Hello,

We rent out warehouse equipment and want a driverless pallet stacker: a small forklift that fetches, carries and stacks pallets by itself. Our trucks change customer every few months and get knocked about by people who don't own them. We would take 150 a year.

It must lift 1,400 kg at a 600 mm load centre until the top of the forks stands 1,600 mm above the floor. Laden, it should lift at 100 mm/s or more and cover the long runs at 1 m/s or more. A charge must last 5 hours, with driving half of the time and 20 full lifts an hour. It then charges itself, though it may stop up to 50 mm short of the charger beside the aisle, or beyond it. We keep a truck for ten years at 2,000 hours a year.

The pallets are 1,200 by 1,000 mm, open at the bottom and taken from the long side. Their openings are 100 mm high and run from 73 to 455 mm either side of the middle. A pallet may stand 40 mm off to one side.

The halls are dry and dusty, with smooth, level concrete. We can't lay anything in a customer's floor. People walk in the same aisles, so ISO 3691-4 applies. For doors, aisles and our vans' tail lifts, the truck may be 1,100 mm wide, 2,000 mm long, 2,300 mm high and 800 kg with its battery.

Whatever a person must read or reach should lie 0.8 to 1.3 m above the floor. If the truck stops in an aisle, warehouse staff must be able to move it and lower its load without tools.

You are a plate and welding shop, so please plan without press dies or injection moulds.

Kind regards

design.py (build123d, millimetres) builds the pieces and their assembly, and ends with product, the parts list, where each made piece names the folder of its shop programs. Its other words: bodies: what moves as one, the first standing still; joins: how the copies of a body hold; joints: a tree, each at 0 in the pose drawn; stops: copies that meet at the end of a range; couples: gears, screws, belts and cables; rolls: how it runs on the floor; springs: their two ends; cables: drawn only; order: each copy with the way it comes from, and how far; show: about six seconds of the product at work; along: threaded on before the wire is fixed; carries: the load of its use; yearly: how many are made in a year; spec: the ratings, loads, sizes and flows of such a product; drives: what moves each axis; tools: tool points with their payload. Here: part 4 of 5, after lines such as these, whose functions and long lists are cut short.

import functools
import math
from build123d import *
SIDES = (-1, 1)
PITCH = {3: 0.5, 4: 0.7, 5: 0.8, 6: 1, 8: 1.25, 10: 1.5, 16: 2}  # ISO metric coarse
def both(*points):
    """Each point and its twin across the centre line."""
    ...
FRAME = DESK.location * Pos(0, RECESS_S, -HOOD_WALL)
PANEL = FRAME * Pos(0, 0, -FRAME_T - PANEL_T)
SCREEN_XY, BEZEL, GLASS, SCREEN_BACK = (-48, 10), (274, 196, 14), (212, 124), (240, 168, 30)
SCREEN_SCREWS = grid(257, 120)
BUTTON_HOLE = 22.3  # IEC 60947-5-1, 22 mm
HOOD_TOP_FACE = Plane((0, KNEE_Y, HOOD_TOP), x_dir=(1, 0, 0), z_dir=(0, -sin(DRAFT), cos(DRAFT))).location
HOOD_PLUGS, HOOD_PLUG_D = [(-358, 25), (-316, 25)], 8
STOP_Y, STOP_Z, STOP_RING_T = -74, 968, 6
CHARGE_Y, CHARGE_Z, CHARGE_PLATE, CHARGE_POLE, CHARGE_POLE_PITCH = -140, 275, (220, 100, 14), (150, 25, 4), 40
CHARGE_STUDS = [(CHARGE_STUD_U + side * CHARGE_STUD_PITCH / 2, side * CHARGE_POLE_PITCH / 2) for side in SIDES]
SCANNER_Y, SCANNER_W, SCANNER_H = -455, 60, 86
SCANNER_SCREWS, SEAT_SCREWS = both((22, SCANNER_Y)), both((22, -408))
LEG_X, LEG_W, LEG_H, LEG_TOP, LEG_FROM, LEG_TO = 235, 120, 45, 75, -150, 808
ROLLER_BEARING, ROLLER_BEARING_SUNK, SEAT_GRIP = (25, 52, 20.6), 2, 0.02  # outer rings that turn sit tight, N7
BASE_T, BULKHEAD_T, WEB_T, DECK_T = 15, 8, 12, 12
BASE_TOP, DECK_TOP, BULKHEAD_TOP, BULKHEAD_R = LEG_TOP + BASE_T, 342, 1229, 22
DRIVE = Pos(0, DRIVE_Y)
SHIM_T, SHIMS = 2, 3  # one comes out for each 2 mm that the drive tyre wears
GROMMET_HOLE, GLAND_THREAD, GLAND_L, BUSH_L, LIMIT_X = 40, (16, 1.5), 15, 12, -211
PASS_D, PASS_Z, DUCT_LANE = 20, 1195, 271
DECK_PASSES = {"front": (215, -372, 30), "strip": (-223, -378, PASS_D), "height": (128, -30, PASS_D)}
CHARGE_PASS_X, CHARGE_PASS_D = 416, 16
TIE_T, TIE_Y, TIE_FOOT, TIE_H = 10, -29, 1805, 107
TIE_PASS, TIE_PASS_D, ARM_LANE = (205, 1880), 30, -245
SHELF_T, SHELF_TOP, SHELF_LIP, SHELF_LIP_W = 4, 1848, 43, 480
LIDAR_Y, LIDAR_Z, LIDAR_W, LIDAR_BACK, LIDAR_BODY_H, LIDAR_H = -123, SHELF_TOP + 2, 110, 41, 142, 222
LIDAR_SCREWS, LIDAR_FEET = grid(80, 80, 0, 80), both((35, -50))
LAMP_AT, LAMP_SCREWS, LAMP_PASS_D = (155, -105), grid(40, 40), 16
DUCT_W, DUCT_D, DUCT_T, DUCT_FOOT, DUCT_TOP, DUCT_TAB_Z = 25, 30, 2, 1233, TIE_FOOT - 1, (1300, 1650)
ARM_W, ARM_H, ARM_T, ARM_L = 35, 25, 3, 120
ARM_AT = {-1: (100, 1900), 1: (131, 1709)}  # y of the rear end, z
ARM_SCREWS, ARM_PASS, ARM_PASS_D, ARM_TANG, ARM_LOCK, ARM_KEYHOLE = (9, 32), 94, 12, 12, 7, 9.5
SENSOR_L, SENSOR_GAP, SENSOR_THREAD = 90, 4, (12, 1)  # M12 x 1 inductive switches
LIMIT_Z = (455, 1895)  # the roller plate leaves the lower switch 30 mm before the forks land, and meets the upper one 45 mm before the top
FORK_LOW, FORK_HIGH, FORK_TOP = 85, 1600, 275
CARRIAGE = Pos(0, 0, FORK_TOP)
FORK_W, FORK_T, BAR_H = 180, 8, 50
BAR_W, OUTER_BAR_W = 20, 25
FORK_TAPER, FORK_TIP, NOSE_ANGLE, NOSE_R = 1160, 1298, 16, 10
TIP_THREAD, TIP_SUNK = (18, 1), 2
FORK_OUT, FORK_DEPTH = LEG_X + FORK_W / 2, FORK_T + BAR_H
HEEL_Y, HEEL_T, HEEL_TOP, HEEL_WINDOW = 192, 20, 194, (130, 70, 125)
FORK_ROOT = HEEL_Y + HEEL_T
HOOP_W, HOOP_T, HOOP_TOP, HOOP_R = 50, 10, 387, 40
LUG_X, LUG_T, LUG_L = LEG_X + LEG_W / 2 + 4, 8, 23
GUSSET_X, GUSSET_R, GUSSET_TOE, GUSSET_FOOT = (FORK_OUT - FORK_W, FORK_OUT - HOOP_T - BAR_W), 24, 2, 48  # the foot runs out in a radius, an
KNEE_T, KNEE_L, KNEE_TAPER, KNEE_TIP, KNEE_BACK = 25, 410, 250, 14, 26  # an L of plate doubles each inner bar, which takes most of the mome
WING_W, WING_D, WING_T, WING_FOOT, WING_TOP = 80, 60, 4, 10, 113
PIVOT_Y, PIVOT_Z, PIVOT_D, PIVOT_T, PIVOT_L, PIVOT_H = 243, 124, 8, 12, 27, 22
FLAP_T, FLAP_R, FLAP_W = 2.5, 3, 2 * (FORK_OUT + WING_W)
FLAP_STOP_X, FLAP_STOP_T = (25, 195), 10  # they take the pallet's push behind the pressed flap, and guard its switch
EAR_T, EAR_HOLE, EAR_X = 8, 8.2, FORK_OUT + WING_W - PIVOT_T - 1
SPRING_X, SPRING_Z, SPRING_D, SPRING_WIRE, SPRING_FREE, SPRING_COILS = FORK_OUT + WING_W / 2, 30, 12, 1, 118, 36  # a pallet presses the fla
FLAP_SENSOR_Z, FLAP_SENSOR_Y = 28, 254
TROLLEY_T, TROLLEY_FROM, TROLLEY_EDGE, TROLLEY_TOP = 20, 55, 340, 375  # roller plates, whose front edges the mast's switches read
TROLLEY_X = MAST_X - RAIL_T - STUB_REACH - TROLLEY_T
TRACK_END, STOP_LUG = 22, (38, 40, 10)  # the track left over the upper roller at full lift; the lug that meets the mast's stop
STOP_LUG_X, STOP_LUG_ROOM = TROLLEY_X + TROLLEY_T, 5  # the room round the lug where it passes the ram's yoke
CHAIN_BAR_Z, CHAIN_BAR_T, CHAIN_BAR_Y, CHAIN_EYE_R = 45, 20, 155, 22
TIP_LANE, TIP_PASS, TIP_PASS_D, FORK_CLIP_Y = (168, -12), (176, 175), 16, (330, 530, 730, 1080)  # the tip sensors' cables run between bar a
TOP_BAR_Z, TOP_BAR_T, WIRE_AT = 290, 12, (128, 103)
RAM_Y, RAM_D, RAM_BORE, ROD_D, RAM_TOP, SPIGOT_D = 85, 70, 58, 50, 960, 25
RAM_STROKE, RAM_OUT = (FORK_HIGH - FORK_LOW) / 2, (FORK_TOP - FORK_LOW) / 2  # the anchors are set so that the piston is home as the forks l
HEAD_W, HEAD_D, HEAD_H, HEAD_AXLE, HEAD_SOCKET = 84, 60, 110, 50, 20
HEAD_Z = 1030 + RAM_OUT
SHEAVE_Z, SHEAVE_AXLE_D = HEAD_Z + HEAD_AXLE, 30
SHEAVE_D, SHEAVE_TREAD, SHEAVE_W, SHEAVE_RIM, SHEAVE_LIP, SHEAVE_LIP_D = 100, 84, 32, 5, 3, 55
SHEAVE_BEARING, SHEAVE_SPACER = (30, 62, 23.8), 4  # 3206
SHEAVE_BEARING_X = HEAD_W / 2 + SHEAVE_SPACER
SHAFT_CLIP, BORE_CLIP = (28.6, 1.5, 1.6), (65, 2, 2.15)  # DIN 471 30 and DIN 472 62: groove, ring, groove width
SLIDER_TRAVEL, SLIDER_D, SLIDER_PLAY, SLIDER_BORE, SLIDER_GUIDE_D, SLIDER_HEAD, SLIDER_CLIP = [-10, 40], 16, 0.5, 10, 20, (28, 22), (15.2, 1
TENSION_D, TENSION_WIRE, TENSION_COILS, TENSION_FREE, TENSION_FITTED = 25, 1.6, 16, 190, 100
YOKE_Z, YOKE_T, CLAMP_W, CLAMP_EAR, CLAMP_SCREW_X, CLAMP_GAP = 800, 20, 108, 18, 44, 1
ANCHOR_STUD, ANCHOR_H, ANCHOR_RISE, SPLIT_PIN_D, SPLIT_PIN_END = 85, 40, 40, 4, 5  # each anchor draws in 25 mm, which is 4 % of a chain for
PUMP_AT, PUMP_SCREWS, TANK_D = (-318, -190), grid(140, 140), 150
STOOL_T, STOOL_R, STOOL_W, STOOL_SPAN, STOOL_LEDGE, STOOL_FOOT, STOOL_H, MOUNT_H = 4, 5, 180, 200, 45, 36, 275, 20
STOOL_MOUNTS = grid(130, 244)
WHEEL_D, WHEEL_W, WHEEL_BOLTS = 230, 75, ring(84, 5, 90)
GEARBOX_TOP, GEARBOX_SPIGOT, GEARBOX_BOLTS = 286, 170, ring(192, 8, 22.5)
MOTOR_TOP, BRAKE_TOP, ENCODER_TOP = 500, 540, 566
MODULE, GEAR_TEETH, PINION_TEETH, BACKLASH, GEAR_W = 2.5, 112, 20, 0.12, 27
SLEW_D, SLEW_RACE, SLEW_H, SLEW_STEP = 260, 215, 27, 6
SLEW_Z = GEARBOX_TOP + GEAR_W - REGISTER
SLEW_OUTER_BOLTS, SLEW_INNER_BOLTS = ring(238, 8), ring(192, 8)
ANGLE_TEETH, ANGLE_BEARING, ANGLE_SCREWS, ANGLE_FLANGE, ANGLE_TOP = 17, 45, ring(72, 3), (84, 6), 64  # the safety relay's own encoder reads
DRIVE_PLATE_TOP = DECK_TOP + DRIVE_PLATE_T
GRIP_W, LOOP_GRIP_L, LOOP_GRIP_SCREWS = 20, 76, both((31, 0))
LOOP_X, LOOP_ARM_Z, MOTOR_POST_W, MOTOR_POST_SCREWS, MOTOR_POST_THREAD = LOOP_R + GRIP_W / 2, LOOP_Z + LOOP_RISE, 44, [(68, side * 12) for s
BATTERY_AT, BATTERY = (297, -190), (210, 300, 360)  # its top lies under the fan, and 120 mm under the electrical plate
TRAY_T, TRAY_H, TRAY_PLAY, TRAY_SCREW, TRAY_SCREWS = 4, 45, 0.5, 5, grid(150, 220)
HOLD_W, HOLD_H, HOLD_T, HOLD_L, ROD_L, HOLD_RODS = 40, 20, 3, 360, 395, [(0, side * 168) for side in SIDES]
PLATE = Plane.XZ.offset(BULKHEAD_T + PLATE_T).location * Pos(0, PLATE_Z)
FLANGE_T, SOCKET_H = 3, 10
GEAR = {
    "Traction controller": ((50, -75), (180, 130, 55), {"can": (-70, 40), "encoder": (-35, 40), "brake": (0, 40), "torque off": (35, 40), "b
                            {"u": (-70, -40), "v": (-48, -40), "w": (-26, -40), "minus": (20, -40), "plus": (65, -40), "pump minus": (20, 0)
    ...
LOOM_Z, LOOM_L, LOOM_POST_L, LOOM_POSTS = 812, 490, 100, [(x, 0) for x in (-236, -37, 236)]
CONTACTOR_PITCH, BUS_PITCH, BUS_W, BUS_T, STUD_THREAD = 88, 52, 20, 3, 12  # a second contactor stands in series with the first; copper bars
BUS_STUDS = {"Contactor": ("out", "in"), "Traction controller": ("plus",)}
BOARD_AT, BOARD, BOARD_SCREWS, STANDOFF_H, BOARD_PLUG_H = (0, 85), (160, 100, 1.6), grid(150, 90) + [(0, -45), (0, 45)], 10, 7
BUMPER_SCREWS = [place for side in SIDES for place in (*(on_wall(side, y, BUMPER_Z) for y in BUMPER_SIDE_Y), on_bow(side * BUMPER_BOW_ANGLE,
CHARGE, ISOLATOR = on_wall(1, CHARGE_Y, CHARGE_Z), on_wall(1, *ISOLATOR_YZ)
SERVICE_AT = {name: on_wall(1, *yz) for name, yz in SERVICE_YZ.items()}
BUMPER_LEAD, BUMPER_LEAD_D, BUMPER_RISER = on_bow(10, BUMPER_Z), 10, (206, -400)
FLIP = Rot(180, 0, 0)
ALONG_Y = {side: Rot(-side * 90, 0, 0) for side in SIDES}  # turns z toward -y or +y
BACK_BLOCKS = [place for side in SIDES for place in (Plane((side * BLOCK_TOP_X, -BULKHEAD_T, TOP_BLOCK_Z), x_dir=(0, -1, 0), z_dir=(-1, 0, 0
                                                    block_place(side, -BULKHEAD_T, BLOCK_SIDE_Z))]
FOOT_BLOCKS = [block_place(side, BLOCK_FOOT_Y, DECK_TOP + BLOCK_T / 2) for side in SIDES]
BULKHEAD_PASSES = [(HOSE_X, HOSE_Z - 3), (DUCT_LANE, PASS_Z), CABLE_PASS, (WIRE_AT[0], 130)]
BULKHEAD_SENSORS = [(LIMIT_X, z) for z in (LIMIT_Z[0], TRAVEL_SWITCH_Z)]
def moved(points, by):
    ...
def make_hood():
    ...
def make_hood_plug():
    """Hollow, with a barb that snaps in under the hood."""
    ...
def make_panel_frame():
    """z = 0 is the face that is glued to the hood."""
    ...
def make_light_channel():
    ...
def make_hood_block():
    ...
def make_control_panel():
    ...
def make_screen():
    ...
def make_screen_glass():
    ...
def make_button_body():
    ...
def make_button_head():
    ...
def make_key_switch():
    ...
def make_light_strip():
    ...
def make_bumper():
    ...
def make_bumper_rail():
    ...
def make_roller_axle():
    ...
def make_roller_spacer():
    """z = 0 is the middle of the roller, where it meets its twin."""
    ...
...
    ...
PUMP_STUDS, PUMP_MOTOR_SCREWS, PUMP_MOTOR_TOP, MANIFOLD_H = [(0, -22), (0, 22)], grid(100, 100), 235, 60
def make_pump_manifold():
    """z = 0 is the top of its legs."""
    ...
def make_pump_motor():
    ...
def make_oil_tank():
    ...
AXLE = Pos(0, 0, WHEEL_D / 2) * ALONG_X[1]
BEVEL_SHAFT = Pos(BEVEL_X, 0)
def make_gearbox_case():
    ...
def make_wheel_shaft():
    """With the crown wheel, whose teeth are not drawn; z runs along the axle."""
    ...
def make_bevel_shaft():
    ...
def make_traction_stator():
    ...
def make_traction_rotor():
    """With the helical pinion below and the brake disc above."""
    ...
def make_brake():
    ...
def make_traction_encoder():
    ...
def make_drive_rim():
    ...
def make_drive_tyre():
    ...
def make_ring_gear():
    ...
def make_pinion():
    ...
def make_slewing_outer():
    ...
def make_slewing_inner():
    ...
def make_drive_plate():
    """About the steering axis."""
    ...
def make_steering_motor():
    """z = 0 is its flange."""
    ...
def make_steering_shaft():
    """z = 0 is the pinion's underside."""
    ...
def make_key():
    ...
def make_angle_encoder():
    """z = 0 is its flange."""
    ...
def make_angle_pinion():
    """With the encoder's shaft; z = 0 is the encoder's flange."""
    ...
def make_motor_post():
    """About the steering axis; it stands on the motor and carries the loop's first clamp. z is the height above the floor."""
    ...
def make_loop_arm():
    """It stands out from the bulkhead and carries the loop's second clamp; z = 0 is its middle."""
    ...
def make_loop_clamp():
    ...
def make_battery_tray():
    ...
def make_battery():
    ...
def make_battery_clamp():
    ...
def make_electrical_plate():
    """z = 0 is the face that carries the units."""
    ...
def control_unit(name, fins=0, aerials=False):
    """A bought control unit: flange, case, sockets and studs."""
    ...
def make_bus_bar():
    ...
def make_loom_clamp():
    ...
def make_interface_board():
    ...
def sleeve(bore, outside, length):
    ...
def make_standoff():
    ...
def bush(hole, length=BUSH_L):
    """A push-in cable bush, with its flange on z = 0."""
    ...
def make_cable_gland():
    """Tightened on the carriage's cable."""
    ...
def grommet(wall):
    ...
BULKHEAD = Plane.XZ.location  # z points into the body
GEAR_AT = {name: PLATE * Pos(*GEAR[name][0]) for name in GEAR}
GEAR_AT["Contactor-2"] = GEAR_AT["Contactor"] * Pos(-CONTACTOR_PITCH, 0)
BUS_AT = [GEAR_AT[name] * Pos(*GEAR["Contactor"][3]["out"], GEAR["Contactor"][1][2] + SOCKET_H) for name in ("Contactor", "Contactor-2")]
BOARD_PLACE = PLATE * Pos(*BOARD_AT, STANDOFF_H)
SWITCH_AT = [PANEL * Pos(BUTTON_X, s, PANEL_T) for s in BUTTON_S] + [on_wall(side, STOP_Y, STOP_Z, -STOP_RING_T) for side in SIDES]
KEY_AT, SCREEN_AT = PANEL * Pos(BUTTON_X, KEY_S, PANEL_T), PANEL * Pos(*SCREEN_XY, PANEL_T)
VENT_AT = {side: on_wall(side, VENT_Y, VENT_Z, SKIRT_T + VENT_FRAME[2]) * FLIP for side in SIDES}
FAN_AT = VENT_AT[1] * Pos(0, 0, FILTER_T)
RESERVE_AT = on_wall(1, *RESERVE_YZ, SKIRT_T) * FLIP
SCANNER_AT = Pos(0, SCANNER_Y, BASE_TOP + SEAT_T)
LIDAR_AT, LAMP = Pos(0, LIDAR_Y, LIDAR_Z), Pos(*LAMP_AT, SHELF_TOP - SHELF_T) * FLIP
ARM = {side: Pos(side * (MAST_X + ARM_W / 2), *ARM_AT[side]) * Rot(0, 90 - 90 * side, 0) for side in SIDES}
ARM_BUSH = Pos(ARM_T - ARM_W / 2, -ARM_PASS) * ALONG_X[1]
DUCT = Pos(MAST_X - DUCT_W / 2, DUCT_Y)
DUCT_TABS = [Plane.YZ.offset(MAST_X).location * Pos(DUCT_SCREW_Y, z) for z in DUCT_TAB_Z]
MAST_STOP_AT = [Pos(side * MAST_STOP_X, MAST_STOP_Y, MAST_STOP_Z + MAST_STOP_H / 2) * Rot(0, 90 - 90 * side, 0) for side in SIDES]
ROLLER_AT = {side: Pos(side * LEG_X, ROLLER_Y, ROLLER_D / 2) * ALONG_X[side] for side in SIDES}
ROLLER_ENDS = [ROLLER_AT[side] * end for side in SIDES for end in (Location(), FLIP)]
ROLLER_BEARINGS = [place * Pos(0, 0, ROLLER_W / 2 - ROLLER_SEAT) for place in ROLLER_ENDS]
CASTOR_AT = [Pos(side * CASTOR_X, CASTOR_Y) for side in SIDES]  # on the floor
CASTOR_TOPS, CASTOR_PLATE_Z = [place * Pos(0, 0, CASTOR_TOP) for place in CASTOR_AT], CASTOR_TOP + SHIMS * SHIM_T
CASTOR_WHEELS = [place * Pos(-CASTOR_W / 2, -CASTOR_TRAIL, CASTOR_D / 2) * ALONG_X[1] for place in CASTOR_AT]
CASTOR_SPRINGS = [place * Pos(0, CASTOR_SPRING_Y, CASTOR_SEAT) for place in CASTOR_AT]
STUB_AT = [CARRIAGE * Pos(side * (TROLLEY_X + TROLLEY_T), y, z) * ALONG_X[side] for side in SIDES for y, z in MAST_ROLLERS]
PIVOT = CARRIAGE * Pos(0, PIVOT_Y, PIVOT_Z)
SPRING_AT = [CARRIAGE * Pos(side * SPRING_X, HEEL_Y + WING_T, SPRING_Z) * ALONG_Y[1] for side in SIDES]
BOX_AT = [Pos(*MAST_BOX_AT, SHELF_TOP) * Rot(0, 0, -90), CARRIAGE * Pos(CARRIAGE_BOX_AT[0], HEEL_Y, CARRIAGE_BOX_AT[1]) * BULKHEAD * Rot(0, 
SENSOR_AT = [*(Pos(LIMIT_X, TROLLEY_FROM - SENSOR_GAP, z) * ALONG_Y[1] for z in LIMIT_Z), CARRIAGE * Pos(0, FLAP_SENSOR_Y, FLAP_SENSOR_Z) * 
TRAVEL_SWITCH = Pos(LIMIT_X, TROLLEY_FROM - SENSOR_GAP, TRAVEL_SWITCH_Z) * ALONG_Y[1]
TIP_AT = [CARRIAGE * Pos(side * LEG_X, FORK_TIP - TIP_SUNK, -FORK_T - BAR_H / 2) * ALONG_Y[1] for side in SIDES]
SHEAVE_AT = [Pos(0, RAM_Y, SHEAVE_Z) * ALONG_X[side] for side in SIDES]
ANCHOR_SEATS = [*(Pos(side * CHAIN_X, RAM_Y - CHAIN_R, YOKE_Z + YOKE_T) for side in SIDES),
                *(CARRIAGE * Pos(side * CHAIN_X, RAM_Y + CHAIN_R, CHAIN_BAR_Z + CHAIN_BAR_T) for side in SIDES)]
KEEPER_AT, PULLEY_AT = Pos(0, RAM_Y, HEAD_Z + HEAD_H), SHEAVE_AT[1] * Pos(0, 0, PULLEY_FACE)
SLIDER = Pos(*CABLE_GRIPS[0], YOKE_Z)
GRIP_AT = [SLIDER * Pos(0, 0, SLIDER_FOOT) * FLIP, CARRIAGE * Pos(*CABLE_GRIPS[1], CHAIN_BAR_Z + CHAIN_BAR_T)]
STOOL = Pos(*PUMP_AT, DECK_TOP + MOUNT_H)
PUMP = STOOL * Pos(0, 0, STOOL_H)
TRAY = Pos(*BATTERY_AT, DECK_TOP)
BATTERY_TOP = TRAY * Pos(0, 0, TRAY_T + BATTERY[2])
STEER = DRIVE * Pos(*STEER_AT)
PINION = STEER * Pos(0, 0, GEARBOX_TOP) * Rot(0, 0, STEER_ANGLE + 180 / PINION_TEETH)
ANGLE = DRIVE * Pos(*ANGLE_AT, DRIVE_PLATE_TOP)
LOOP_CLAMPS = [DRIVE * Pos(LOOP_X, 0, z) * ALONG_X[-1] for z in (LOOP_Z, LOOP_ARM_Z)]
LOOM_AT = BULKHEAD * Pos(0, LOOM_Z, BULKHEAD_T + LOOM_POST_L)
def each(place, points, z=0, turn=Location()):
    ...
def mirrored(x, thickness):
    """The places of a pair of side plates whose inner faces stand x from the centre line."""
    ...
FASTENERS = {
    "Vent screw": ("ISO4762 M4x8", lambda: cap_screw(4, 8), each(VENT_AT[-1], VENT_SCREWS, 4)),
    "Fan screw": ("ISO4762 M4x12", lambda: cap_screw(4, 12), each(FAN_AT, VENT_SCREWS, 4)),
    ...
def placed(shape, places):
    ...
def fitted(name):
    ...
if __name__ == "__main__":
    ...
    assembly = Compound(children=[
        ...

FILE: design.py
        Pos(0, TIE_Y + TIE_T) * BULKHEAD * make_top_tie(),  # Top tie-1
        *placed(make_mast_stop(), MAST_STOP_AT),  # Mast stop
        *fitted("Stop screw"),  # Stop screw
        *placed(grommet(BULKHEAD_T), each(BULKHEAD, BULKHEAD_PASSES)),  # Grommet
        *placed(make_cable_gland(), GRIP_AT),  # Cable gland
        *placed(bush(CHARGE_PASS_D), [*(Pos(CHARGE_PASS_X, CHARGE_Y + u, DECK_TOP) for u, _ in CHARGE_STUDS), *each(CARRIAGE, CHAIN_BAR_PASSES, CHAIN_BAR_Z + CHAIN_BAR_T)]),  # Small bush
        *placed(bush(PASS_D), [*(Pos(*DECK_PASSES[name][:2], DECK_TOP) for name in ("strip", "height")), Pos(*BUMPER_RISER, BASE_TOP)]),  # Cable bush
        *placed(bush(TIE_PASS_D), [Pos(*DECK_PASSES["front"][:2], DECK_TOP), Pos(TIE_PASS[0], TIE_Y + TIE_T, TIE_PASS[1]) * ALONG_Y[1]]),  # Wide bush

        *placed(make_load_roller(), ROLLER_AT.values()),  # Load roller
        *placed(sleeve(35.2, ROLLER_BEARING[1], ROLLER_BEARING[2]), ROLLER_BEARINGS),  # Roller bearing outer
        *placed(sleeve(ROLLER_BEARING[0], 35, ROLLER_BEARING[2]), ROLLER_BEARINGS),  # Roller bearing inner
        *placed(make_roller_spacer(), ROLLER_ENDS),  # Roller spacer
        *placed(make_roller_axle(), [place * Pos(0, 0, -LEG_W / 2) for place in ROLLER_AT.values()]),  # Roller axle
        *fitted("Axle screw"),  # Axle screw
        *placed(make_castor_shim(), [place * Pos(0, 0, k * SHIM_T) for place in CASTOR_TOPS for k in range(SHIMS)]),  # Castor shim
        *placed(make_castor_top(), CASTOR_TOPS),  # Castor top
        *placed(make_castor_fork(), CASTOR_AT),  # Castor fork
        *placed(make_castor_arm(), CASTOR_AT),  # Castor arm
        *placed(make_castor_spring(), CASTOR_SPRINGS),  # Castor spring
        *placed(make_castor_hub(), CASTOR_WHEELS),  # Castor hub
        *placed(make_castor_tyre(), CASTOR_WHEELS),  # Castor tyre
        *fitted("Castor screw"),  # Castor screw

        DRIVE * make_gearbox_case(),  # Gearbox case-1
        DRIVE * AXLE * make_wheel_shaft(),  # Wheel shaft-1
        *placed(sleeve(40.06, 68, 19), [DRIVE * AXLE * Pos(0, 0, z) for z in (30, 93)]),  # Wheel bearing
        DRIVE * AXLE * Pos(0, 0, 22) * sleeve(40.06, 62, 8),  # Wheel seal-1
        DRIVE * BEVEL_SHAFT * make_bevel_shaft(),  # Bevel shaft-1
        DRIVE * make_traction_stator(),  # Traction stator-1
        DRIVE * make_traction_rotor(),  # Traction rotor-1
        *placed(sleeve(20, 47, 14), [DRIVE * Pos(0, 0, z) for z in (GEARBOX_TOP + 9, MOTOR_TOP - 17)]),  # Rotor bearing
        DRIVE * make_brake(),  # Brake-1
        DRIVE * make_traction_encoder(),  # Traction encoder-1
        DRIVE * AXLE * make_drive_rim(),  # Drive rim-1
        DRIVE * AXLE * make_drive_tyre(),  # Drive tyre-1
        *fitted("Wheel screw"),  # Wheel screw
        DRIVE * Pos(0, 0, GEARBOX_TOP) * make_ring_gear(),  # Ring gear-1
        *fitted("Steering lug"),  # Steering lug
        *fitted("Gearbox screw"),  # Gearbox screw
        DRIVE * Pos(0, 0, SLEW_Z) * make_slewing_outer(),  # Slewing outer-1
        DRIVE * Pos(0, 0, SLEW_Z) * make_slewing_inner(),  # Slewing inner-1
        *fitted("Outer race screw"),  # Outer race screw
        DRIVE * Pos(0, 0, DECK_TOP) * make_drive_plate(),  # Drive plate-1
        *fitted("Inner race screw"),  # Inner race screw
        STEER * Pos(0, 0, DRIVE_PLATE_TOP) * make_steering_motor(),  # Steering motor-1
        PINION * make_steering_shaft(),  # Steering shaft-1
        *fitted("Steering screw"),  # Steering screw
        PINION * make_key(),  # Key-1
        PINION * make_pinion(),  # Pinion-1
        PINION * FLIP * sleeve(9, 28, 3),  # Pinion washer-1
        *fitted("Pinion screw"),  # Pinion screw
        *fitted("Drive dowel"),  # Drive dowel
        *fitted("Drive screw"),  # Drive screw
        Pos(0, 0, LOOP_ARM_Z) * make_loop_arm(),  # Loop arm-1
        *fitted("Loop arm screw"),  # Loop arm screw
        DRIVE * make_motor_post(),  # Motor post-1
        *fitted("Motor post screw"),  # Motor post screw
        *placed(make_loop_clamp(), LOOP_CLAMPS),  # Loop clamp
        *fitted("Loop clamp screw"),  # Loop clamp screw
        ANGLE * make_angle_encoder(),  # Angle encoder-1
        ANGLE * Rot(0, 0, ANGLE_BEARING) * make_angle_pinion(),  # Angle pinion-1
        *fitted("Angle screw"),  # Angle screw

        Pos(0, RAM_Y, LEG_TOP) * make_ram_barrel(),  # Ram barrel-1
        Pos(0, RAM_Y, HEAD_Z) * make_ram_rod(),  # Ram rod-1
        Pos(0, RAM_Y, YOKE_Z) * make_ram_clamp(),  # Ram clamp-1
        *fitted("Clamp screw"),  # Clamp screw
        Pos(0, RAM_Y, HEAD_Z) * make_ram_head(),  # Ram head-1
        SHEAVE_AT[1] * make_sheave_axle(),  # Sheave axle-1
        *fitted("Head set screw"),  # Head set screw
        *placed(sleeve(SHEAVE_AXLE_D + 0.2, 40, SHEAVE_SPACER), [place * Pos(0, 0, HEAD_W / 2) for place in SHEAVE_AT]),  # Sheave spacer
        *placed(make_sheave(), [place * Pos(0, 0, SHEAVE_BEARING_X - SHEAVE_LIP) for place in SHEAVE_AT]),  # Sheave
        *placed(sleeve(SHEAVE_AXLE_D, 42, SHEAVE_BEARING[2]), [place * Pos(0, 0, SHEAVE_BEARING_X) for place in SHEAVE_AT]),  # Sheave bearing inner
        *placed(sleeve(42.2, SHEAVE_BEARING[1], SHEAVE_BEARING[2]), [place * Pos(0, 0, SHEAVE_BEARING_X) for place in SHEAVE_AT]),  # Sheave bearing outer
        *placed(circlip(55, BORE_CLIP[0], BORE_CLIP[1]), [place * Pos(0, 0, CLIP_X) for place in SHEAVE_AT]),  # Bore clip
        *placed(circlip(SHAFT_CLIP[0], 36, SHAFT_CLIP[1]), [*(place * Pos(0, 0, CLIP_X) for place in SHEAVE_AT), SHEAVE_AT[0] * Pos(0, 0, -PULLEY_CLIP_X)]),  # Shaft clip
        PULLEY_AT * make_cable_pulley(),  # Cable pulley-1
        KEEPER_AT * make_chain_keeper(),  # Chain keeper-1
        *fitted("Keeper screw"),  # Keeper screw
        *placed(make_chain_anchor(), [place * Pos(0, 0, ANCHOR_RISE) for place in ANCHOR_SEATS]),  # Chain anchor
        *fitted("Anchor lock nut"),  # Anchor lock nut
        *fitted("Anchor nut"),  # Anchor nut
        *fitted("Split pin"),  # Split pin
        SLIDER * make_cable_slider(),  # Cable slider-1
        SLIDER * Pos(0, 0, -TENSION_FITTED) * make_slider_spring(),  # Slider spring-1
        SLIDER * Pos(0, 0, SLIDER_CLIP_Z) * circlip(SLIDER_CLIP[0], 21, SLIDER_CLIP[1]),  # Slider clip-1
        Pos(*WIRE_AT, LEG_TOP) * make_height_encoder(),  # Height encoder-1
        *fitted("Encoder screw"),  # Encoder screw
        *placed(make_inductive_switch(), SENSOR_AT),  # Inductive switch
        TRAVEL_SWITCH * make_inductive_switch(),  # Travel switch-1
        *fitted("Sensor nut"),  # Sensor nut
        *placed(make_rubber_mount(), each(STOOL, STOOL_MOUNTS, -MOUNT_H)),  # Rubber mount
        *placed(make_pump_leg(), [STOOL, STOOL * Rot(0, 0, 180)]),  # Pump leg
        PUMP * make_pump_manifold(),  # Pump manifold-1
        PUMP * make_pump_motor(),  # Pump motor-1
        PUMP * make_oil_tank(),  # Oil tank-1
        *fitted("Pump motor screw"),  # Pump motor screw
        *fitted("Pump screw"),  # Pump screw
        *fitted("Stool screw"),  # Stool screw

        CARRIAGE * Pos(0, FORK_ROOT) * BULKHEAD * make_heel_plate(),  # Heel plate-1
        *placed(make_fork_top(), [CARRIAGE * Pos(side * LEG_X, 0) for side in SIDES]),  # Fork top
        *placed(make_outer_fork_bar(), [CARRIAGE * Pos(side * (FORK_OUT - OUTER_BAR_W / 2), 0, -FORK_T - BAR_H / 2) * Rot(0, 90 - 90 * side, 0) for side in SIDES]),  # Outer fork bar
        *placed(make_inner_fork_bar(), [CARRIAGE * Pos(side * (FORK_OUT - FORK_W + BAR_W / 2), 0, -FORK_T - BAR_H / 2) * Rot(0, 90 + 90 * side, 0) for side in SIDES]),  # Inner fork bar
        *placed(make_fork_nose(), [CARRIAGE * Pos(side * LEG_X, 0, -FORK_T - BAR_H / 2) for side in SIDES]),  # Fork nose
        *placed(make_heel_lug(), [CARRIAGE * Pos(0, HEEL_Y) * place for place in mirrored(LUG_X, LUG_T)]),  # Heel lug
        CARRIAGE * Pos(0, HEEL_Y + HOOP_W / 2) * make_hoop(),  # Hoop-1
        *placed(make_heel_gusset(), [CARRIAGE * Pos(0, FORK_ROOT) * place for x in GUSSET_X for place in mirrored(x, BAR_W)]),  # Heel gusset
        *placed(make_heel_knee(), [CARRIAGE * Pos(0, FORK_ROOT) * place for place in mirrored(FORK_OUT - FORK_W - KNEE_T, KNEE_T)]),  # Heel knee
        *placed(make_flap_stop(), [CARRIAGE * Pos(0, FORK_ROOT) * place for x in FLAP_STOP_X for place in mirrored(x, FLAP_STOP_T)]),  # Flap stop
        *placed(make_heel_rib(), [CARRIAGE * place for place in mirrored(FORK_OUT - FORK_W, BAR_W)]),  # Heel rib
        *placed(make_fork_clip(), each(CARRIAGE, both(*((TIP_LANE[0], y) for y in FORK_CLIP_Y)), TIP_LANE[1])),  # Fork clip
        *placed(make_wing(), [CARRIAGE * Pos(side * SPRING_X, HEEL_Y + WING_D / 2) for side in SIDES]),  # Wing
        *placed(make_pivot_block(), [PIVOT * place for place in mirrored(FLAP_W / 2 - PIVOT_T, PIVOT_T)]),  # Pivot block
        *placed(make_roller_plate(), [CARRIAGE * place for place in mirrored(TROLLEY_X, TROLLEY_T)]),  # Roller plate
        *placed(make_stop_lug(), [CARRIAGE * place for place in mirrored(STOP_LUG_X, STOP_LUG[2])]),  # Stop lug
        CARRIAGE * Pos(0, 0, CHAIN_BAR_Z) * make_chain_bar(),  # Chain bar-1
        CARRIAGE * Pos(0, 0, TOP_BAR_Z) * make_top_bar(),  # Top bar-1
        CARRIAGE * Pos(*WIRE_AT, TOP_BAR_Z) * FLIP * make_wire_eye(),  # Wire eye-1
        *placed(make_roller_stub(), STUB_AT),  # Roller stub
        *placed(make_mast_roller(), STUB_AT),  # Mast roller
        PIVOT * make_flap(),  # Flap-1
        *placed(make_flap_ear(), [PIVOT * place for place in mirrored(EAR_X - EAR_T, EAR_T)]),  # Flap ear
        *fitted("Pivot pin"),  # Pivot pin
        *fitted("Spring guide"),  # Spring guide
        *placed(make_flap_spring(), SPRING_AT),  # Flap spring
        *placed(make_tip_sensor(), TIP_AT),  # Tip sensor
        *fitted("Tip nut"),  # Tip nut
        *placed(make_junction_box(), BOX_AT),  # Junction box
        *fitted("Box screw"),  # Box screw

        Pos(0, 0, TIE_FOOT) * make_band(),  # Band-1
        Pos(0, 0, SHELF_TOP) * make_shelf(),  # Shelf-1
        *fitted("Shelf screw"),  # Shelf screw
        *fitted("Shelf nut"),  # Shelf nut
        Pos(0, 0, SHELF_TOP) * make_lidar_bracket(),  # Lidar bracket-1
        LIDAR_AT * make_lidar_body(),  # Lidar body-1
        LIDAR_AT * make_lidar_neck(),  # Lidar neck-1
        LIDAR_AT * make_lidar_head(),  # Lidar head-1
        LIDAR_AT * Pos(0, 0, LIDAR_H - 22) * ALONG_Y[-1] * make_lidar_lens(),  # Lidar lens-1
        *fitted("Lidar screw"),  # Lidar screw
        *fitted("Bracket screw"),  # Bracket screw
        *fitted("Bracket nut"),  # Bracket nut
        LAMP * make_lamp_base(),  # Lamp base-1
        LAMP * make_lamp_dome(),  # Lamp dome-1
        *fitted("Lamp screw"),  # Lamp screw
        DUCT * make_cable_duct(),  # Cable duct-1
        *placed(make_duct_tab(), DUCT_TABS),  # Duct tab
        *placed(make_duct_bush(), [DUCT * Pos(0, 0, DUCT_FOOT), DUCT * Pos(0, 0, DUCT_TOP) * FLIP]),  # Duct bush
        *fitted("Duct screw"),  # Duct screw
        *placed(make_sensor_arm(), ARM.values()),  # Sensor arm

        *placed(bush(ARM_PASS_D, ARM_T + TIE_T), [ARM[-1] * ARM_BUSH, Pos(ARM_LANE, TIE_Y + TIE_T, ARM_AT[-1][1]) * ALONG_Y[1]]),  # Long arm bush
        ARM[1] * ARM_BUSH * bush(ARM_PASS_D, ARM_T + DUCT_T),  # Arm bush-1
        *placed(make_arm_sensor(), [place * Pos(0, -ARM_L) for place in ARM.values()]),  # Arm sensor
        *fitted("Arm screw"),  # Arm screw
        *fitted("Arm sensor screw"),  # Arm sensor screw

        Location() * make_bumper_rail(),  # Bumper rail-1
        Location() * make_bumper(),  # Bumper-1
        *fitted("Bumper screw"),  # Bumper screw
        Pos(0, 0, BASE_TOP) * make_scanner_seat(),  # Scanner seat-1
        SCANNER_AT * make_scanner_body(),  # Scanner body-1
        SCANNER_AT * make_scanner_window(),  # Scanner window-1
        SCANNER_AT * make_scanner_cap(),  # Scanner cap-1
        *fitted("Scanner screw"),  # Scanner screw
        *fitted("Seat screw"),  # Seat screw
        CHARGE * make_charging_plate(),  # Charging plate-1
        CHARGE * charging_pole(0),  # Minus pole-1
        CHARGE * charging_pole(1),  # Plus pole-1
        *fitted("Charging screw"),  # Charging screw
        ISOLATOR * make_isolator(),  # Isolator-1
        ISOLATOR * make_isolator_knob(),  # Isolator knob-1
        *fitted("Isolator screw"),  # Isolator screw
        RESERVE_AT * make_reserve_battery(),  # Reserve battery-1
        *fitted("Reserve screw"),  # Reserve screw
        SERVICE_AT["Service socket"] * make_service_socket(),  # Service socket-1
        SERVICE_AT["Release button"] * make_release_button(),  # Release button-1
        SERVICE_AT["Lowering pull"] * make_lowering_pull(),  # Lowering pull-1
        *placed(make_vent_frame(), VENT_AT.values()),  # Vent frame
        VENT_AT[-1] * make_speaker(),  # Speaker-1
        VENT_AT[1] * make_fan_filter(),  # Fan filter-1
        FAN_AT * make_fan(),  # Fan-1
        *fitted("Fan screw"),  # Fan screw
        *fitted("Vent screw"),  # Vent screw
        *placed(sleeve(BUTTON_HOLE, 42, STOP_RING_T), [place * Pos(0, 0, -STOP_RING_T) for place in SWITCH_AT[2:]]),  # Stop ring
        *placed(make_button_body(), SWITCH_AT),  # Button body
        *placed(make_button_head(), SWITCH_AT),  # Button head
        *fitted("Switch nut"),  # Switch nut

        TRAY * make_battery_tray(),  # Battery tray-1
        *fitted("Tray screw"),  # Tray screw
        TRAY * Pos(0, 0, TRAY_T) * make_battery(),  # Battery-1
        *fitted("Battery rod"),  # Battery rod
        *fitted("Rod lock nut"),  # Rod lock nut
        BATTERY_TOP * make_battery_clamp(),  # Battery clamp-1
        *fitted("Battery nut"),  # Battery nut
        PLATE * make_electrical_plate(),  # Electrical plate-1
        *fitted("Plate pin"),  # Plate pin
        *fitted("Plate screw"),  # Plate screw
        GEAR_AT["Traction controller"] * control_unit("Traction controller", fins=3),  # Traction controller-1
        GEAR_AT["Steering driver"] * control_unit("Steering driver", fins=3),  # Steering driver-1
        GEAR_AT["Converter"] * control_unit("Converter", fins=3),  # Converter-1
        *placed(control_unit("Contactor"), [GEAR_AT["Contactor"], GEAR_AT["Contactor-2"]]),  # Contactor
        *placed(make_bus_bar(), BUS_AT),  # Bus bar
        *fitted("Bus screw"),  # Bus screw
        GEAR_AT["Main fuse"] * control_unit("Main fuse"),  # Main fuse-1
        GEAR_AT["Steering fuse"] * control_unit("Steering fuse"),  # Steering fuse-1
        GEAR_AT["Computer"] * control_unit("Computer", fins=5),  # Computer-1
        GEAR_AT["Safety relay"] * control_unit("Safety relay"),  # Safety relay-1
        GEAR_AT["Router"] * control_unit("Router", aerials=True),  # Router-1
        *fitted("Unit screw"),  # Unit screw
        *placed(make_standoff(), each(BOARD_PLACE, BOARD_SCREWS, -STANDOFF_H)),  # Standoff
        BOARD_PLACE * make_interface_board(),  # Interface board-1
        *fitted("Board screw"),  # Board screw
        *fitted("Loom post"),  # Loom post
        LOOM_AT * make_loom_clamp(),  # Loom clamp-1
        *fitted("Loom screw"),  # Loom screw

        Location() * make_hood(),  # Hood-1
        *placed(make_hood_plug(), each(HOOD_TOP_FACE, HOOD_PLUGS)),  # Hood plug
        *placed(make_hood_block(), BACK_BLOCKS + FOOT_BLOCKS),  # Hood block
        FRAME * make_panel_frame(),  # Panel frame-1
        Location() * make_light_channel(),  # Light channel-1
        Location() * make_light_strip(),  # Light strip-1
        PANEL * make_control_panel(),  # Control panel-1
        *fitted("Panel screw"),  # Panel screw
        SCREEN_AT * make_screen(),  # Screen-1
        SCREEN_AT * Pos(0, 0, BEZEL[2] - 4) * make_screen_glass(),  # Screen glass-1
        *fitted("Screen screw"),  # Screen screw
        KEY_AT * make_key_switch(),  # Key switch-1
        *fitted("Hood pin"),  # Hood pin
        *fitted("Hood screw"),  # Hood screw
    ])


# ================================================================ the product
DARK, BLACK, ORANGE, BLUE, RED = "#3c3c3e paint", "#18181a plastic", "#c46a2c plastic", "#3d7fc1 paint", "#c9302c plastic"
S235, S355, ALLOY, ALUMINIUM = "mild steel S235", "structural steel S355", "alloy steel 42CrMo4", "aluminium 6061-T6"
X, Y, Z = Vector(1, 0, 0), Vector(0, 1, 0), Vector(0, 0, 1)


def point(place, x=0, y=0, z=0):
    return tuple((place * Pos(x, y, z)).position)


def axis_of(place):
    return Plane(place).z_dir


def copies(name, *numbers):
    """The copies with these numbers, or all copies of a fastener."""
    return [f"{name}-{k}" for k in numbers or range(1, len(FASTENERS[name][2]) + 1)]


def firsts(*names):
    return [f"{name}-1" for name in names]


def pairs(*names):
    return [f"{name}-{k}" for name in names for k in (1, 2)]


def made(material, finish, *names):
    return {name: {"folder": name.lower().replace(" ", "_"), "material": material, "finish": finish} for name in names}


def bought(what, finish, material, grams, **more):
    return {"bought": what, "finish": finish, "material": material, "grams": grams, **more}


def threads(d, places, z0, z1, pitch=None, male=False):
    return [{"male": male, "d": d, "pitch": pitch or PITCH[d], "from": point(place, z=z0), "to": point(place, z=z1)} for place in places]


def flat_threads(d, points, z0, z1, at=Location()):
    return threads(d, each(at, points), z0, z1)


def stud_threads(name):
    _, (_, _, t), _, studs = GEAR[name]
    return flat_threads(8, [studs[stud] for stud in BUS_STUDS[name]], t + SOCKET_H, t + SOCKET_H - STUD_THREAD)


HERE = [Location()]
DRIVE_UNIT = "upright drive unit: helical-bevel gearbox 24:1, motor 24 V 1.25 kW, spring brake 16 N m, safety encoder PL d with two separate outputs, each with channels A and B"
PUMP_UNIT = "hydraulic power pack 24 V 2.2 kW, 6.8 L/min, relief 190 bar, check valve, proportional and cable-pulled lowering valves, 4 L tank"
RAM, CASTOR = f"single-acting plunger cylinder 50 x {RAM_STROKE:g} with hose-burst valve", "sprung stabiliser castor 100 x 40, polyurethane, 15 mm of travel"
EDGE = "pressure-sensitive safety edge 38 x 30 on its 25 mm rail, bent to order"
LIDAR, SCANNER = "navigation lidar 360 deg with its scan motor, 24 V 36 W", "obstacle laser scanner 270 deg with switched fields, 24 V 4 W"
STEERING = "steering servo gearmotor 24 V 200 W, planetary 40:1, multi-turn absolute encoder"
SLEWING, COMBINED, WHEEL = "sealed four-point slewing ring 172 x 260 x 33", "adjustable combined mast roller bearing 4.458 with its weld-in stub", "polyurethane drive wheel 230 x 75"
BUTTON, SCREEN, BEACON = "mushroom stop button 22 mm, two NC contacts", "touch panel 10 inch, 24 V 8 W", "LED warning lamp 24 V 3 W"
ANGLE_ENCODER = f"absolute safety encoder PL d, multi-turn, 24 V, with its measuring pinion, module {MODULE}, {ANGLE_TEETH} teeth"
CHARGER, ISOLATING = "charging contact plate with two ramps, two poles 150 x 25, 100 A", "battery isolating switch 48 V 300 A, 600 A for a minute, lockable"
M22 = threads(22, HERE, 0, -20, 1.5, True)

pieces = {
    **made(S355, DARK, "Leg", "Leg strap", "Foot bar", "Inner cheek", "Outer cheek", "Mast brace", "Ram yoke", "Tie cheek", "Top tie", "Mast stop", "Stop lug", "Heel knee",
           "Heel plate", "Fork top", "Outer fork bar", "Inner fork bar", "Roller plate", "Chain bar", "Top bar", "Ram clamp", "Drive plate", "Heel gusset", "Heel rib", "Hoop", "Lidar bracket"),
    **made("case-hardening steel 16MnCr5", DARK, "Left upright", "Right upright"),
    **made(S235, DARK, "Base plate", "Bulkhead", "Web", "Skirt", "Vent frame", "Castor plate", "Deck", "Fork nose", "Heel lug", "Wing", "Pivot block", "Flap", "Flap ear",
           "Band", "Shelf", "Cable duct", "Duct tab", "Sensor arm", "Flap stop", "Steering stop", "Chain keeper"),
    **made(S235, "zinc steel", "Loop arm", "Motor post", "Pump leg", "Battery tray", "Battery clamp", "Castor shim"),
    **made(S235, "blackened steel", "Roller spacer"),
    **made("acetal (POM)", BLACK, "Cable pulley", "Cable slider"),
    **made("copper", "tin", "Bus bar"),
    **made(ALLOY, "zinc steel", "Roller axle"),
    **made(ALLOY, "blackened steel", "Ring gear", "Pinion", "Sheave axle"),
    **made("steel C45", "blackened steel", "Ram head"),
    **made(ALLOY, "blackened steel", "Sheave"),  # heat-treated to 300 HB at least, since the chain's hardened plates bear on its tread
    **made(ALUMINIUM, "aluminium", "Hood block", "Scanner seat", "Electrical plate"),
    **made("aluminium 5052-H32", DARK, "Control panel"),
    **made("ABS", "#f2f2f2 plastic", "Hood", "Panel frame"),
    **made("aluminium 6063-T6", "#9a9c9e paint", "Light channel"),
    **made("spring steel", "steel", "Flap spring", "Slider spring"),
    **made("FR4", "green plastic", "Interface board"),
    **{name: {"bought": standard} for name, (standard, _, _) in FASTENERS.items()},
    **{name: {"bought": FASTENERS[name][0], "finish": "blackened steel"} for name in ("Duct screw", "Stop screw", "Arm screw", "Arm sensor screw", "Axle screw")},
    **{name: bought(FASTENERS[name][0], "blackened steel", "steel", grams) for name, grams in (("Drive dowel", 8), ("Plate pin", 8), ("Hood pin", 9), ("Pivot pin", 9), ("Spring guide", 20))},
    "Hood screw": bought(FASTENERS["Hood screw"][0], "blackened steel", "steel", 8, threads=threads(6, HERE, 0, -18.4, male=True)),
    "Tip nut": bought(FASTENERS["Tip nut"][0], BLACK, "PA6-GF30", 1, threads=threads(TIP_THREAD[0], HERE, 0, 4, TIP_THREAD[1])),
    "Switch nut": bought(FASTENERS["Switch nut"][0], BLACK, "PA6-GF30", 2, threads=threads(22, HERE, 0, 6, 1.5)),
    "Grommet": bought("rubber grommet 32 x 40 x 8", "black rubber", "rubber", 9),
    "Hood plug": bought("snap-in blanking plug 8 mm", "#b4b6b8 plastic", "LDPE", 0.5),
    "Loop clamp": bought("strain relief clamp for six leads, two halves with rubber lining, M5 nuts", BLACK, "PA6-GF30", 40, threads=flat_threads(5, LOOP_GRIP_SCREWS, GRIP_W / 2, GRIP_W)),
    "Loom clamp": bought(f"cable clamp rail {LOOM_L} mm, two halves with foam lining", "aluminium", "aluminium", 260),
    "Loom post": bought(FASTENERS["Loom post"][0], "zinc steel", "steel", 115, threads=threads(6, HERE, 0, -BULKHEAD_T, male=True) + threads(6, HERE, LOOM_POST_L, LOOM_POST_L - 14)),
    "Split pin": bought(FASTENERS["Split pin"][0], "zinc steel", "steel", 3, set=True),
    "Duct bush": bought("open ribbed tube insert 25 x 30", BLACK, "LDPE", 1),
    **{name: bought(f"ribbed cable bush {d - 2} x {d}", BLACK, "LDPE", grams)
       for name, d, grams in (("Arm bush", ARM_PASS_D, 0.25), ("Long arm bush", ARM_PASS_D, 0.5),
                              ("Small bush", CHARGE_PASS_D, 0.6), ("Cable bush", PASS_D, 0.8), ("Wide bush", TIE_PASS_D, 1.2))},
    "Cable gland": bought("cable gland M16 x 1.5, 5 to 10 mm", BLACK, "PA6", 7, threads=threads(GLAND_THREAD[0], HERE, 0, -GLAND_L, GLAND_THREAD[1], True)),
    "Fork clip": bought("bonded cable clip 4 mm", BLACK, "PA6", 0.7),
    "Load roller": bought("polyurethane load roller 80 x 86 on a steel core, seats for 3205", ORANGE, "steel", 1000),
    "Roller bearing outer": bought("sealed double-row ball bearing 3205-2RS", "chrome", "steel", 115),
    "Roller bearing inner": bought("sealed double-row ball bearing 3205-2RS", "chrome", "steel", 65),
    "Castor top": bought(CASTOR, "zinc steel", "steel", 640),
    "Castor fork": bought(CASTOR, DARK, "steel", 1200),
    "Castor arm": bought(CASTOR, DARK, "steel", 500),
    "Castor spring": bought(CASTOR, "#d8b021 paint", "spring steel", 230),  # die spring 32 x 95, 240 N/mm, fitted at 88
    "Castor hub": bought(CASTOR, "#4a4a4c paint", "cast iron", 1100),
    "Castor tyre": bought(CASTOR, ORANGE, "polyurethane", 100),
    "Gearbox case": bought(DRIVE_UNIT, "#55606a paint", "cast iron", 12500, threads=flat_threads(8, GEARBOX_BOLTS, GEARBOX_TOP, GEARBOX_TOP - 16)),
    "Wheel shaft": bought(DRIVE_UNIT, "steel", "steel", 2900, threads=flat_threads(10, WHEEL_BOLTS, 8, 21)),
    "Wheel bearing": bought(DRIVE_UNIT, "chrome", "steel", 280),  # taper roller 32008
    "Wheel seal": bought(DRIVE_UNIT, "black rubber", "steel", 25),  # lip seal 40 x 62 x 8
    "Bevel shaft": bought(DRIVE_UNIT, "steel", "steel", 1900),
    "Traction stator": bought(DRIVE_UNIT, "aluminium", "aluminium", 9500, threads=flat_threads(6, MOTOR_POST_SCREWS, MOTOR_TOP, MOTOR_TOP - MOTOR_POST_THREAD)),
    "Traction rotor": bought(DRIVE_UNIT, "copper", "steel", 5200),
    "Rotor bearing": bought(DRIVE_UNIT, "chrome", "steel", 110),  # 6204
    "Brake": bought(DRIVE_UNIT, "zinc steel", "steel", 2200),
    "Traction encoder": bought(DRIVE_UNIT, BLACK, "aluminium", 180),
    "Drive rim": bought(WHEEL, "#4a4a4c paint", "cast iron", 4800),
    "Drive tyre": bought(WHEEL, ORANGE, "polyurethane", 1200),
    "Slewing outer": bought(SLEWING, "steel", "steel", 3300),
    "Slewing inner": bought(SLEWING, "steel", "steel", 2750, threads=flat_threads(8, SLEW_INNER_BOLTS, SLEW_H + SLEW_STEP, SLEW_H + SLEW_STEP - 20)),
    "Steering motor": bought(STEERING, "#202022 paint", "aluminium", 3600),
    "Steering shaft": bought(STEERING, "steel", "steel", 310, threads=threads(8, HERE, 1, 20)),
    "Angle encoder": bought(ANGLE_ENCODER, "#d8b021 paint", "aluminium", 480),
    "Angle pinion": bought(ANGLE_ENCODER, "steel", "steel", 220),
    "Key": bought("parallel key DIN 6885 B 6 x 6 x 20", "steel", "steel", 6),
    "Pinion washer": bought("washer ISO 7094 M8", "zinc steel", "steel", 13),
    "Ram barrel": bought(RAM, "#202022 paint", "steel", 9700),
    "Ram rod": bought(RAM, "chrome", "steel", 14300),
    "Sheave spacer": bought("spacer ring 30 x 40 x 4", "steel", "steel", 17),
    "Sheave bearing inner": bought("ball bearing 3206-2RS", "chrome", "steel", 110),
    "Sheave bearing outer": bought("ball bearing 3206-2RS", "chrome", "steel", 180),
    "Bore clip": bought("circlip DIN 472 62 x 2", "blackened steel", "spring steel", 11, flexible=True),
    "Shaft clip": bought("circlip DIN 471 30 x 1.5", "blackened steel", "spring steel", 4, flexible=True),
    "Slider clip": bought("circlip DIN 471 16 x 1", "blackened steel", "spring steel", 1, flexible=True),
    "Chain anchor": bought(f"anchor bolt M16 x {ANCHOR_STUD} for leaf chain BL534, drilled for a split pin", "blackened steel", "steel", 250, threads=threads(16, HERE, 0, -ANCHOR_STUD, male=True)),
    "Height encoder": bought("draw-wire encoder 2 m, CANopen, 24 V", "aluminium", "aluminium", 600),
    "Wire eye": bought("draw-wire end fitting M6", "steel", "stainless steel 304", 9, threads=threads(6, HERE, 0, -10, male=True)),
    "Inductive switch": bought("inductive switch M12 x 1, 8 mm, 24 V PNP", "chrome", "brass", 45, threads=threads(SENSOR_THREAD[0], HERE, 0, 10 - SENSOR_L, SENSOR_THREAD[1], True)),
    "Travel switch": bought("inductive safety switch M12 x 1, 8 mm, non-flush, PL d, two tested outputs, 24 V", "chrome", "brass", 45,
                            threads=threads(SENSOR_THREAD[0], HERE, 0, 10 - SENSOR_L, SENSOR_THREAD[1], True)),
    "Tip sensor": bought("photoelectric switch M18 x 1 with test input, 24 V PNP", BLACK, "PBT-GF30", 25, threads=threads(TIP_THREAD[0], HERE, 0, -42, TIP_THREAD[1], True)),
    "Rubber mount": bought("anti-vibration bobbin 25 x 20, M8 male and female", "black rubber", "steel", 30,
                           threads=threads(8, HERE, 0, -10, male=True) + threads(8, HERE, MOUNT_H, MOUNT_H - 10)),
    "Pump manifold": bought(PUMP_UNIT, "aluminium", "aluminium", 5000, threads=flat_threads(8, PUMP_SCREWS, 0, 18) + flat_threads(6, PUMP_MOTOR_SCREWS, MANIFOLD_H, MANIFOLD_H - 14)),
    "Pump motor": bought(PUMP_UNIT, "#202022 paint", "steel", 10500),
    "Oil tank": bought(PUMP_UNIT, "#e6dfc8 plastic", "HDPE", 450),
    "Roller stub": bought(COMBINED, "steel", "steel", 750),
    "Mast roller": bought(COMBINED, "steel", "steel", 900),
    "Junction box": bought("sensor distribution box, 4 x M8, 24 V", "#d8b021 plastic", "PA6-GF30", 140),
    "Lidar body": bought(LIDAR, BLUE, "aluminium", 1800, threads=flat_threads(6, LIDAR_SCREWS, -LIDAR_BACK, 12 - LIDAR_BACK, BULKHEAD)),
    "Lidar neck": bought(LIDAR, "#1c2029 paint", "aluminium", 250),
    "Lidar head": bought(LIDAR, "#35333a plastic", "PC", 330),
    "Lidar lens": bought(LIDAR, "#b9a9b4 plastic", "glass", 15),
    "Lamp base": bought(BEACON, "#15152a plastic", "PC", 90, threads=flat_threads(4, LAMP_SCREWS, 0, 11)),
    "Lamp dome": bought(BEACON, "#a5161c plastic", "PC", 50),
    "Arm sensor": bought("time-of-flight distance sensor, 24 V PNP", BLACK, "ABS", 40, threads=threads(4, [Pos(0, ARM_LOCK, ARM_T - ARM_H / 2)], 0, 8)),
    "Bumper": bought(EDGE, "#2c2c2e rubber", "rubber", 1200),
    "Bumper rail": bought(EDGE, "aluminium", "aluminium", 1900, threads=threads(5, BUMPER_SCREWS, 0, 10)),  # a hollow section, and the threads are nuts in its slot
    "Scanner body": bought(SCANNER, BLUE, "aluminium", 190, threads=flat_threads(4, moved(SCANNER_SCREWS, (0, -SCANNER_Y)), 0, 8)),
    "Scanner window": bought(SCANNER, "#26242b plastic", "PC", 45),
    "Scanner cap": bought(SCANNER, "aluminium", "aluminium", 15),
    "Charging plate": bought(CHARGER, BLACK, "PA6-GF30", 310),
    **{name: bought(CHARGER, "copper", "copper", 175) for name in ("Minus pole", "Plus pole")},
    "Isolator": bought(ISOLATING, BLACK, "PBT-GF30 V0", 280),
    "Isolator knob": bought(ISOLATING, RED, "PA6-GF30", 40),
    "Reserve battery": bought("reserve battery 24 V 0.8 Ah, NiMH, with its own 3 W charger", BLACK, "PBT-GF30 V0", 400),
    "Service socket": bought("panel socket 22 mm with cap, 12 poles, 24 V 3 A", BLACK, "PA6-GF30", 50, threads=M22),
    "Release button": bought("shrouded hold-to-run push button 22 mm, three change-over contacts and two feed diodes, 24 V 3 A", "#2a62b0 plastic", "PA6-GF30", 50, threads=M22),
    "Lowering pull": bought("sprung T-handle 22 mm with its lined pull cable", RED, "PA6-GF30", 60, threads=M22),
    "Speaker": bought("loudspeaker 100 mm, 8 ohm 10 W", BLACK, "ABS", 320),
    "Fan filter": bought("mesh dust filter 120 x 4", BLACK, "ABS", 20),
    "Fan": bought("fan 120 x 25, 24 V 3 W", BLACK, "PBT-GF30", 160),
    "Stop ring": bought("seat ring for a 22 mm stop button", BLACK, "PA6", 7),
    "Button body": bought(BUTTON, "#c8c8c8 plastic", "PA6-GF30", 45, threads=M22),
    "Button head": bought(BUTTON, RED, "PC", 12),
    "Key switch": bought("key switch 22 mm, off, on and a sprung reset position, 24 V 16 A", BLACK, "PA6-GF30", 70, threads=M22),
    "Battery": bought("lithium iron phosphate battery 25.6 V 180 Ah, 250 A and 400 A for 30 s, with BMS, protection, thermistors and a fused, switched charge port", "#2f4a66 paint", "steel", 50000),
    "Traction controller": bought("combined controller 24 V: AC traction 250 A, DC pump 200 A, precharge, safe torque off, brake output, CAN", "#2a2a2c plastic", "aluminium", 1700,
                                  threads=stud_threads("Traction controller")),
    "Steering driver": bought("servo driver 24 V 30 A peak, safe torque off, CAN", "#30343a paint", "aluminium", 550),
    "Converter": bought("isolated DC/DC converter 24 V to 24 V 200 W", "aluminium", "aluminium", 600),
    "Contactor": bought("main contactor 24 V 250 A with mirror contact", "#2a2a2c plastic", "PBT-GF30 V0", 640, threads=stud_threads("Contactor")),
    "Main fuse": bought("ANL fuse 250 A and control fuse 15 A in a covered holder", "#7a2a22 plastic", "PBT-GF30 V0", 180),
    "Steering fuse": bought("MIDI fuse 30 A in a covered holder", "#7a2a22 plastic", "PBT-GF30 V0", 60),
    "Computer": bought("fanless navigation computer with gyro and audio amplifier, 24 V 40 W", "#8a9096 paint", "aluminium", 1400),
    "Safety relay": bought("programmable two-channel safety controller 24 V, PL d, with safe speed, direction and position inputs, relay outputs and CAN", "#e0b81c plastic", "PC V0", 750),
    "Router": bought("Wi-Fi client with Ethernet switch and 24 V feed, 8 W", "#30343a paint", "aluminium", 380),
    "Standoff": bought("hexagon standoff M3 x 10, male and female", "brass", "brass", 2, threads=threads(3, HERE, 0, -5, male=True) + threads(3, HERE, STANDOFF_H, STANDOFF_H - 7)),
    "Light strip": bought("self-adhesive LED strip 12 x 3, 24 V 7 W", "#8e9092 plastic", "PVC", 35),
    "Screen": bought(SCREEN, "#414143 plastic", "ABS", 900, threads=flat_threads(4, SCREEN_SCREWS, 0, 9)),
    "Screen glass": bought(SCREEN, "#2e2f32 plastic", "glass", 130),
}

pieces["Deck"]["threads"] = flat_threads(8, moved(HOLD_RODS, BATTERY_AT), 0, DECK_T)
for name, at, t in (("Bulkhead", BULKHEAD_SENSORS, BULKHEAD_T), ("Top tie", [(LIMIT_X, LIMIT_Z[1])], TIE_T), ("Heel plate", [(0, FLAP_SENSOR_Z)], HEEL_T)):
    pieces[name]["threads"] = threads(SENSOR_THREAD[0], each(Location(), at), 0, t, SENSOR_THREAD[1])
for name, at, t in (("Cable slider", (0, 0, SLIDER_FOOT), SLIDER_THREAD), ("Chain bar", CABLE_GRIPS[1], CHAIN_BAR_T)):
    pieces[name]["threads"] = threads(GLAND_THREAD[0], [Pos(*at)], 0, t, GLAND_THREAD[1])
pieces["Fork nose"]["threads"] = threads(TIP_THREAD[0], [ALONG_Y[1]], FORK_TIP - FORK_T, FORK_TIP, TIP_THREAD[1])
FORK_CLIPS = copies("Fork clip", *range(1, 2 * len(FORK_CLIP_Y) + 1))
BUSHES = {"Deck-1": [*pairs("Small bush"), *pairs("Cable bush"), "Wide bush-1"], "Base plate-1": ["Cable bush-3"], "Top tie-1": ["Wide bush-2", "Long arm bush-2"],
          "Chain bar-1": copies("Small bush", 3, 4, 5), "Cable duct-1": pairs("Duct bush"), "Sensor arm-1": ["Long arm bush-1"], "Sensor arm-2": ["Arm bush-1"]}
FLAP_STOPS, GROMMETS = copies("Flap stop", 1, 2, 3, 4), copies("Grommet", 1, 2, 3, 4)

# MAG fillet welds; seams that lie flush are bevelled and welded through, and their bevels are not drawn
WELDS = [("Foot bar-1", *pairs("Leg")), *((f"Leg-{k}", f"Inner cheek-{k}", f"Outer cheek-{k}", f"Mast brace-{k}", f"Leg strap-{k}") for k in (1, 2)),
         ("Base plate-1", *pairs("Leg", "Web"), "Bulkhead-1", "Skirt-1"), ("Bulkhead-1", *pairs("Web", "Mast brace"), "Skirt-1", "Deck-1", "Ram yoke-1"),
         ("Skirt-1", *pairs("Castor plate"), "Deck-1"), *((f"Web-{k}", f"Castor plate-{k}", "Deck-1") for k in (1, 2)), ("Ram yoke-1", *pairs("Mast brace")),
         *((f"{hand} upright-1", f"Leg-{k}", f"Mast brace-{k}", f"Tie cheek-{k}") for k, hand in ((1, "Left"), (2, "Right"))), ("Top tie-1", *pairs("Tie cheek")),
         *((f"Fork top-{k}", f"Outer fork bar-{k}", f"Inner fork bar-{k}", f"Fork nose-{k}", "Hoop-1") for k in (1, 2)),
         ("Heel plate-1", *pairs("Fork top", "Outer fork bar", "Inner fork bar", "Heel lug", "Roller plate"), "Hoop-1", "Chain bar-1"),
         *((f"Roller plate-{k}", "Chain bar-1", "Top bar-1") for k in (1, 2)), *((f"Wing-{k}", "Hoop-1", f"Pivot block-{k}") for k in (1, 2)),
         *((f"Heel gusset-{k}", "Heel plate-1", f"Fork top-{2 - k % 2}") for k in (1, 2, 3, 4)), *((copy, "Heel plate-1", "Chain bar-1") for copy in pairs("Heel rib")),
         ("Hoop-1", *copies("Heel gusset", 3, 4)), *((f"Roller plate-{k}", *copies("Roller stub", 2 * k - 1, 2 * k)) for k in (1, 2)),
         ("Heel plate-1", *FLAP_STOPS), ("Web-1", "Steering stop-1"), ("Flap-1", *pairs("Flap ear")), ("Band-1", "Shelf-1"), ("Skirt-1", *pairs("Vent frame")),
         *((f"Heel knee-{k}", "Heel plate-1", f"Fork top-{k}", f"Inner fork bar-{k}", f"Heel gusset-{k}") for k in (1, 2)),
         *((f"Roller plate-{k}", f"Stop lug-{k}") for k in (1, 2)), ("Cable duct-1", *pairs("Duct tab"))]
joins = [
    *([first, other, "weld"] for first, *others in WELDS for other in others),
    *([copy, host, "press"] for name, host in (("Drive dowel", "Deck-1"), ("Hood pin", "Deck-1"), ("Plate pin", "Bulkhead-1")) for copy in copies(name)),
    *([f"{name}-{k}", f"{host}-{k}", "press"] for name, host in (("Pivot pin", "Pivot block"), ("Spring guide", "Wing"), ("Sheave bearing outer", "Sheave")) for k in (1, 2)),
    *([f"Roller bearing outer-{k}", f"Load roller-{(k + 1) // 2}", "press"] for k in (1, 2, 3, 4)),
    *([f"Bore clip-{k}", f"Sheave-{k}", "snap"] for k in (1, 2)), *([copy, "Sheave axle-1", "snap"] for copy in copies("Shaft clip", 1, 2, 3)),
    *([copy, "Bulkhead-1", "snap"] for copy in GROMMETS), ["Slider clip-1", "Cable slider-1", "snap"], *([copy, "Hood-1", "snap"] for copy in pairs("Hood plug")),
    *([copy, host, "press"] for host, bushes in BUSHES.items() for copy in bushes),  # they grip by ribs, which are not drawn
    *([copy, f"Fork top-{1 + k // len(FORK_CLIP_Y)}", "glue"] for k, copy in enumerate(FORK_CLIPS)),
    ["Oil tank-1", "Pump manifold-1", "press"],  # as sold, it is pushed over an O-ring and held by a band
    ["Ram clamp-1", "Ram barrel-1", "clamp"], ["Screen glass-1", "Screen-1", "glue"],
    *([copy, "Hood-1", "glue"] for copy in (*copies("Hood block", *range(1, 7)), "Panel frame-1", "Light channel-1")), ["Light strip-1", "Light channel-1", "glue"],
]

bodies = {
    "frame": ["Foot bar-1"],
    "steered unit": [*firsts("Gearbox case", "Wheel seal", "Traction stator", "Brake", "Traction encoder", "Ring gear", "Slewing outer"), *pairs("Wheel bearing", "Rotor bearing"),
                     *copies("Gearbox screw"), *copies("Outer race screw"), *copies("Steering lug"), *firsts("Motor post", "Loop clamp"), *pairs("Motor post screw", "Loop clamp screw")],
    "drive wheel": [*firsts("Wheel shaft", "Drive rim", "Drive tyre"), *copies("Wheel screw")],
    "bevel shaft": ["Bevel shaft-1"],
    "traction rotor": ["Traction rotor-1"],
    "steering pinion": firsts("Steering shaft", "Key", "Pinion", "Pinion washer", "Pinion screw"),
    "angle pinion": ["Angle pinion-1"],
    "cable slider": firsts("Cable slider", "Slider clip", "Cable gland"),
    "carriage": [*firsts("Heel plate", "Hoop", "Chain bar", "Top bar", "Wire eye"),
                 *pairs("Fork top", "Outer fork bar", "Inner fork bar", "Fork nose", "Heel lug", "Wing", "Pivot block", "Roller plate", "Pivot pin", "Spring guide", "Flap spring", "Tip sensor", "Tip nut"),
                 *pairs("Heel rib", "Heel knee", "Stop lug"), *copies("Heel gusset", 1, 2, 3, 4), *copies("Roller stub", 1, 2, 3, 4), *FLAP_STOPS, *FORK_CLIPS, *BUSHES["Chain bar-1"], "Cable gland-2",
                 *(copy for name in ("Chain anchor", "Anchor nut", "Anchor lock nut", "Split pin", "Box screw") for copy in copies(name, 3, 4)), "Junction box-2", "Inductive switch-3", "Sensor nut-3"],
    "ram": [*firsts("Ram rod", "Ram head", "Sheave axle", "Chain keeper"), *pairs("Head set screw", "Keeper screw", "Sheave spacer", "Sheave bearing inner"), *copies("Shaft clip", 1, 2, 3)],
    "cable pulley": ["Cable pulley-1"],
    "flap": ["Flap-1", *pairs("Flap ear")],
    "lidar head": firsts("Lidar head", "Lidar lens"),
    **{f"sheave {k}": [f"{name}-{k}" for name in ("Sheave", "Sheave bearing outer", "Bore clip")] for k in (1, 2)},
    **{f"mast roller {k}": [f"Mast roller-{k}"] for k in (1, 2, 3, 4)},
    **{f"load roller {k}": [f"Load roller-{k}", *copies("Roller bearing outer", 2 * k - 1, 2 * k)] for k in (1, 2)},
    **{f"castor {k}": [f"Castor fork-{k}", f"Castor spring-{k}"] for k in (1, 2)},
    **{f"castor arm {k}": [f"Castor arm-{k}"] for k in (1, 2)},
    **{f"castor wheel {k}": [f"Castor hub-{k}", f"Castor tyre-{k}"] for k in (1, 2)},
}


def joint(name, kind, on, moves, place, axis, **more):
    return {"name": name, "type": kind, "on": on, "moves": moves, "at": point(place), "axis": axis, **more}


LIFT_RANGE = [FORK_LOW - FORK_TOP, FORK_HIGH - FORK_TOP]
RAM_RANGE = [end / 2 for end in LIFT_RANGE]
PAYLOAD, RAM_FORCE = 13730, 32000  # newtons
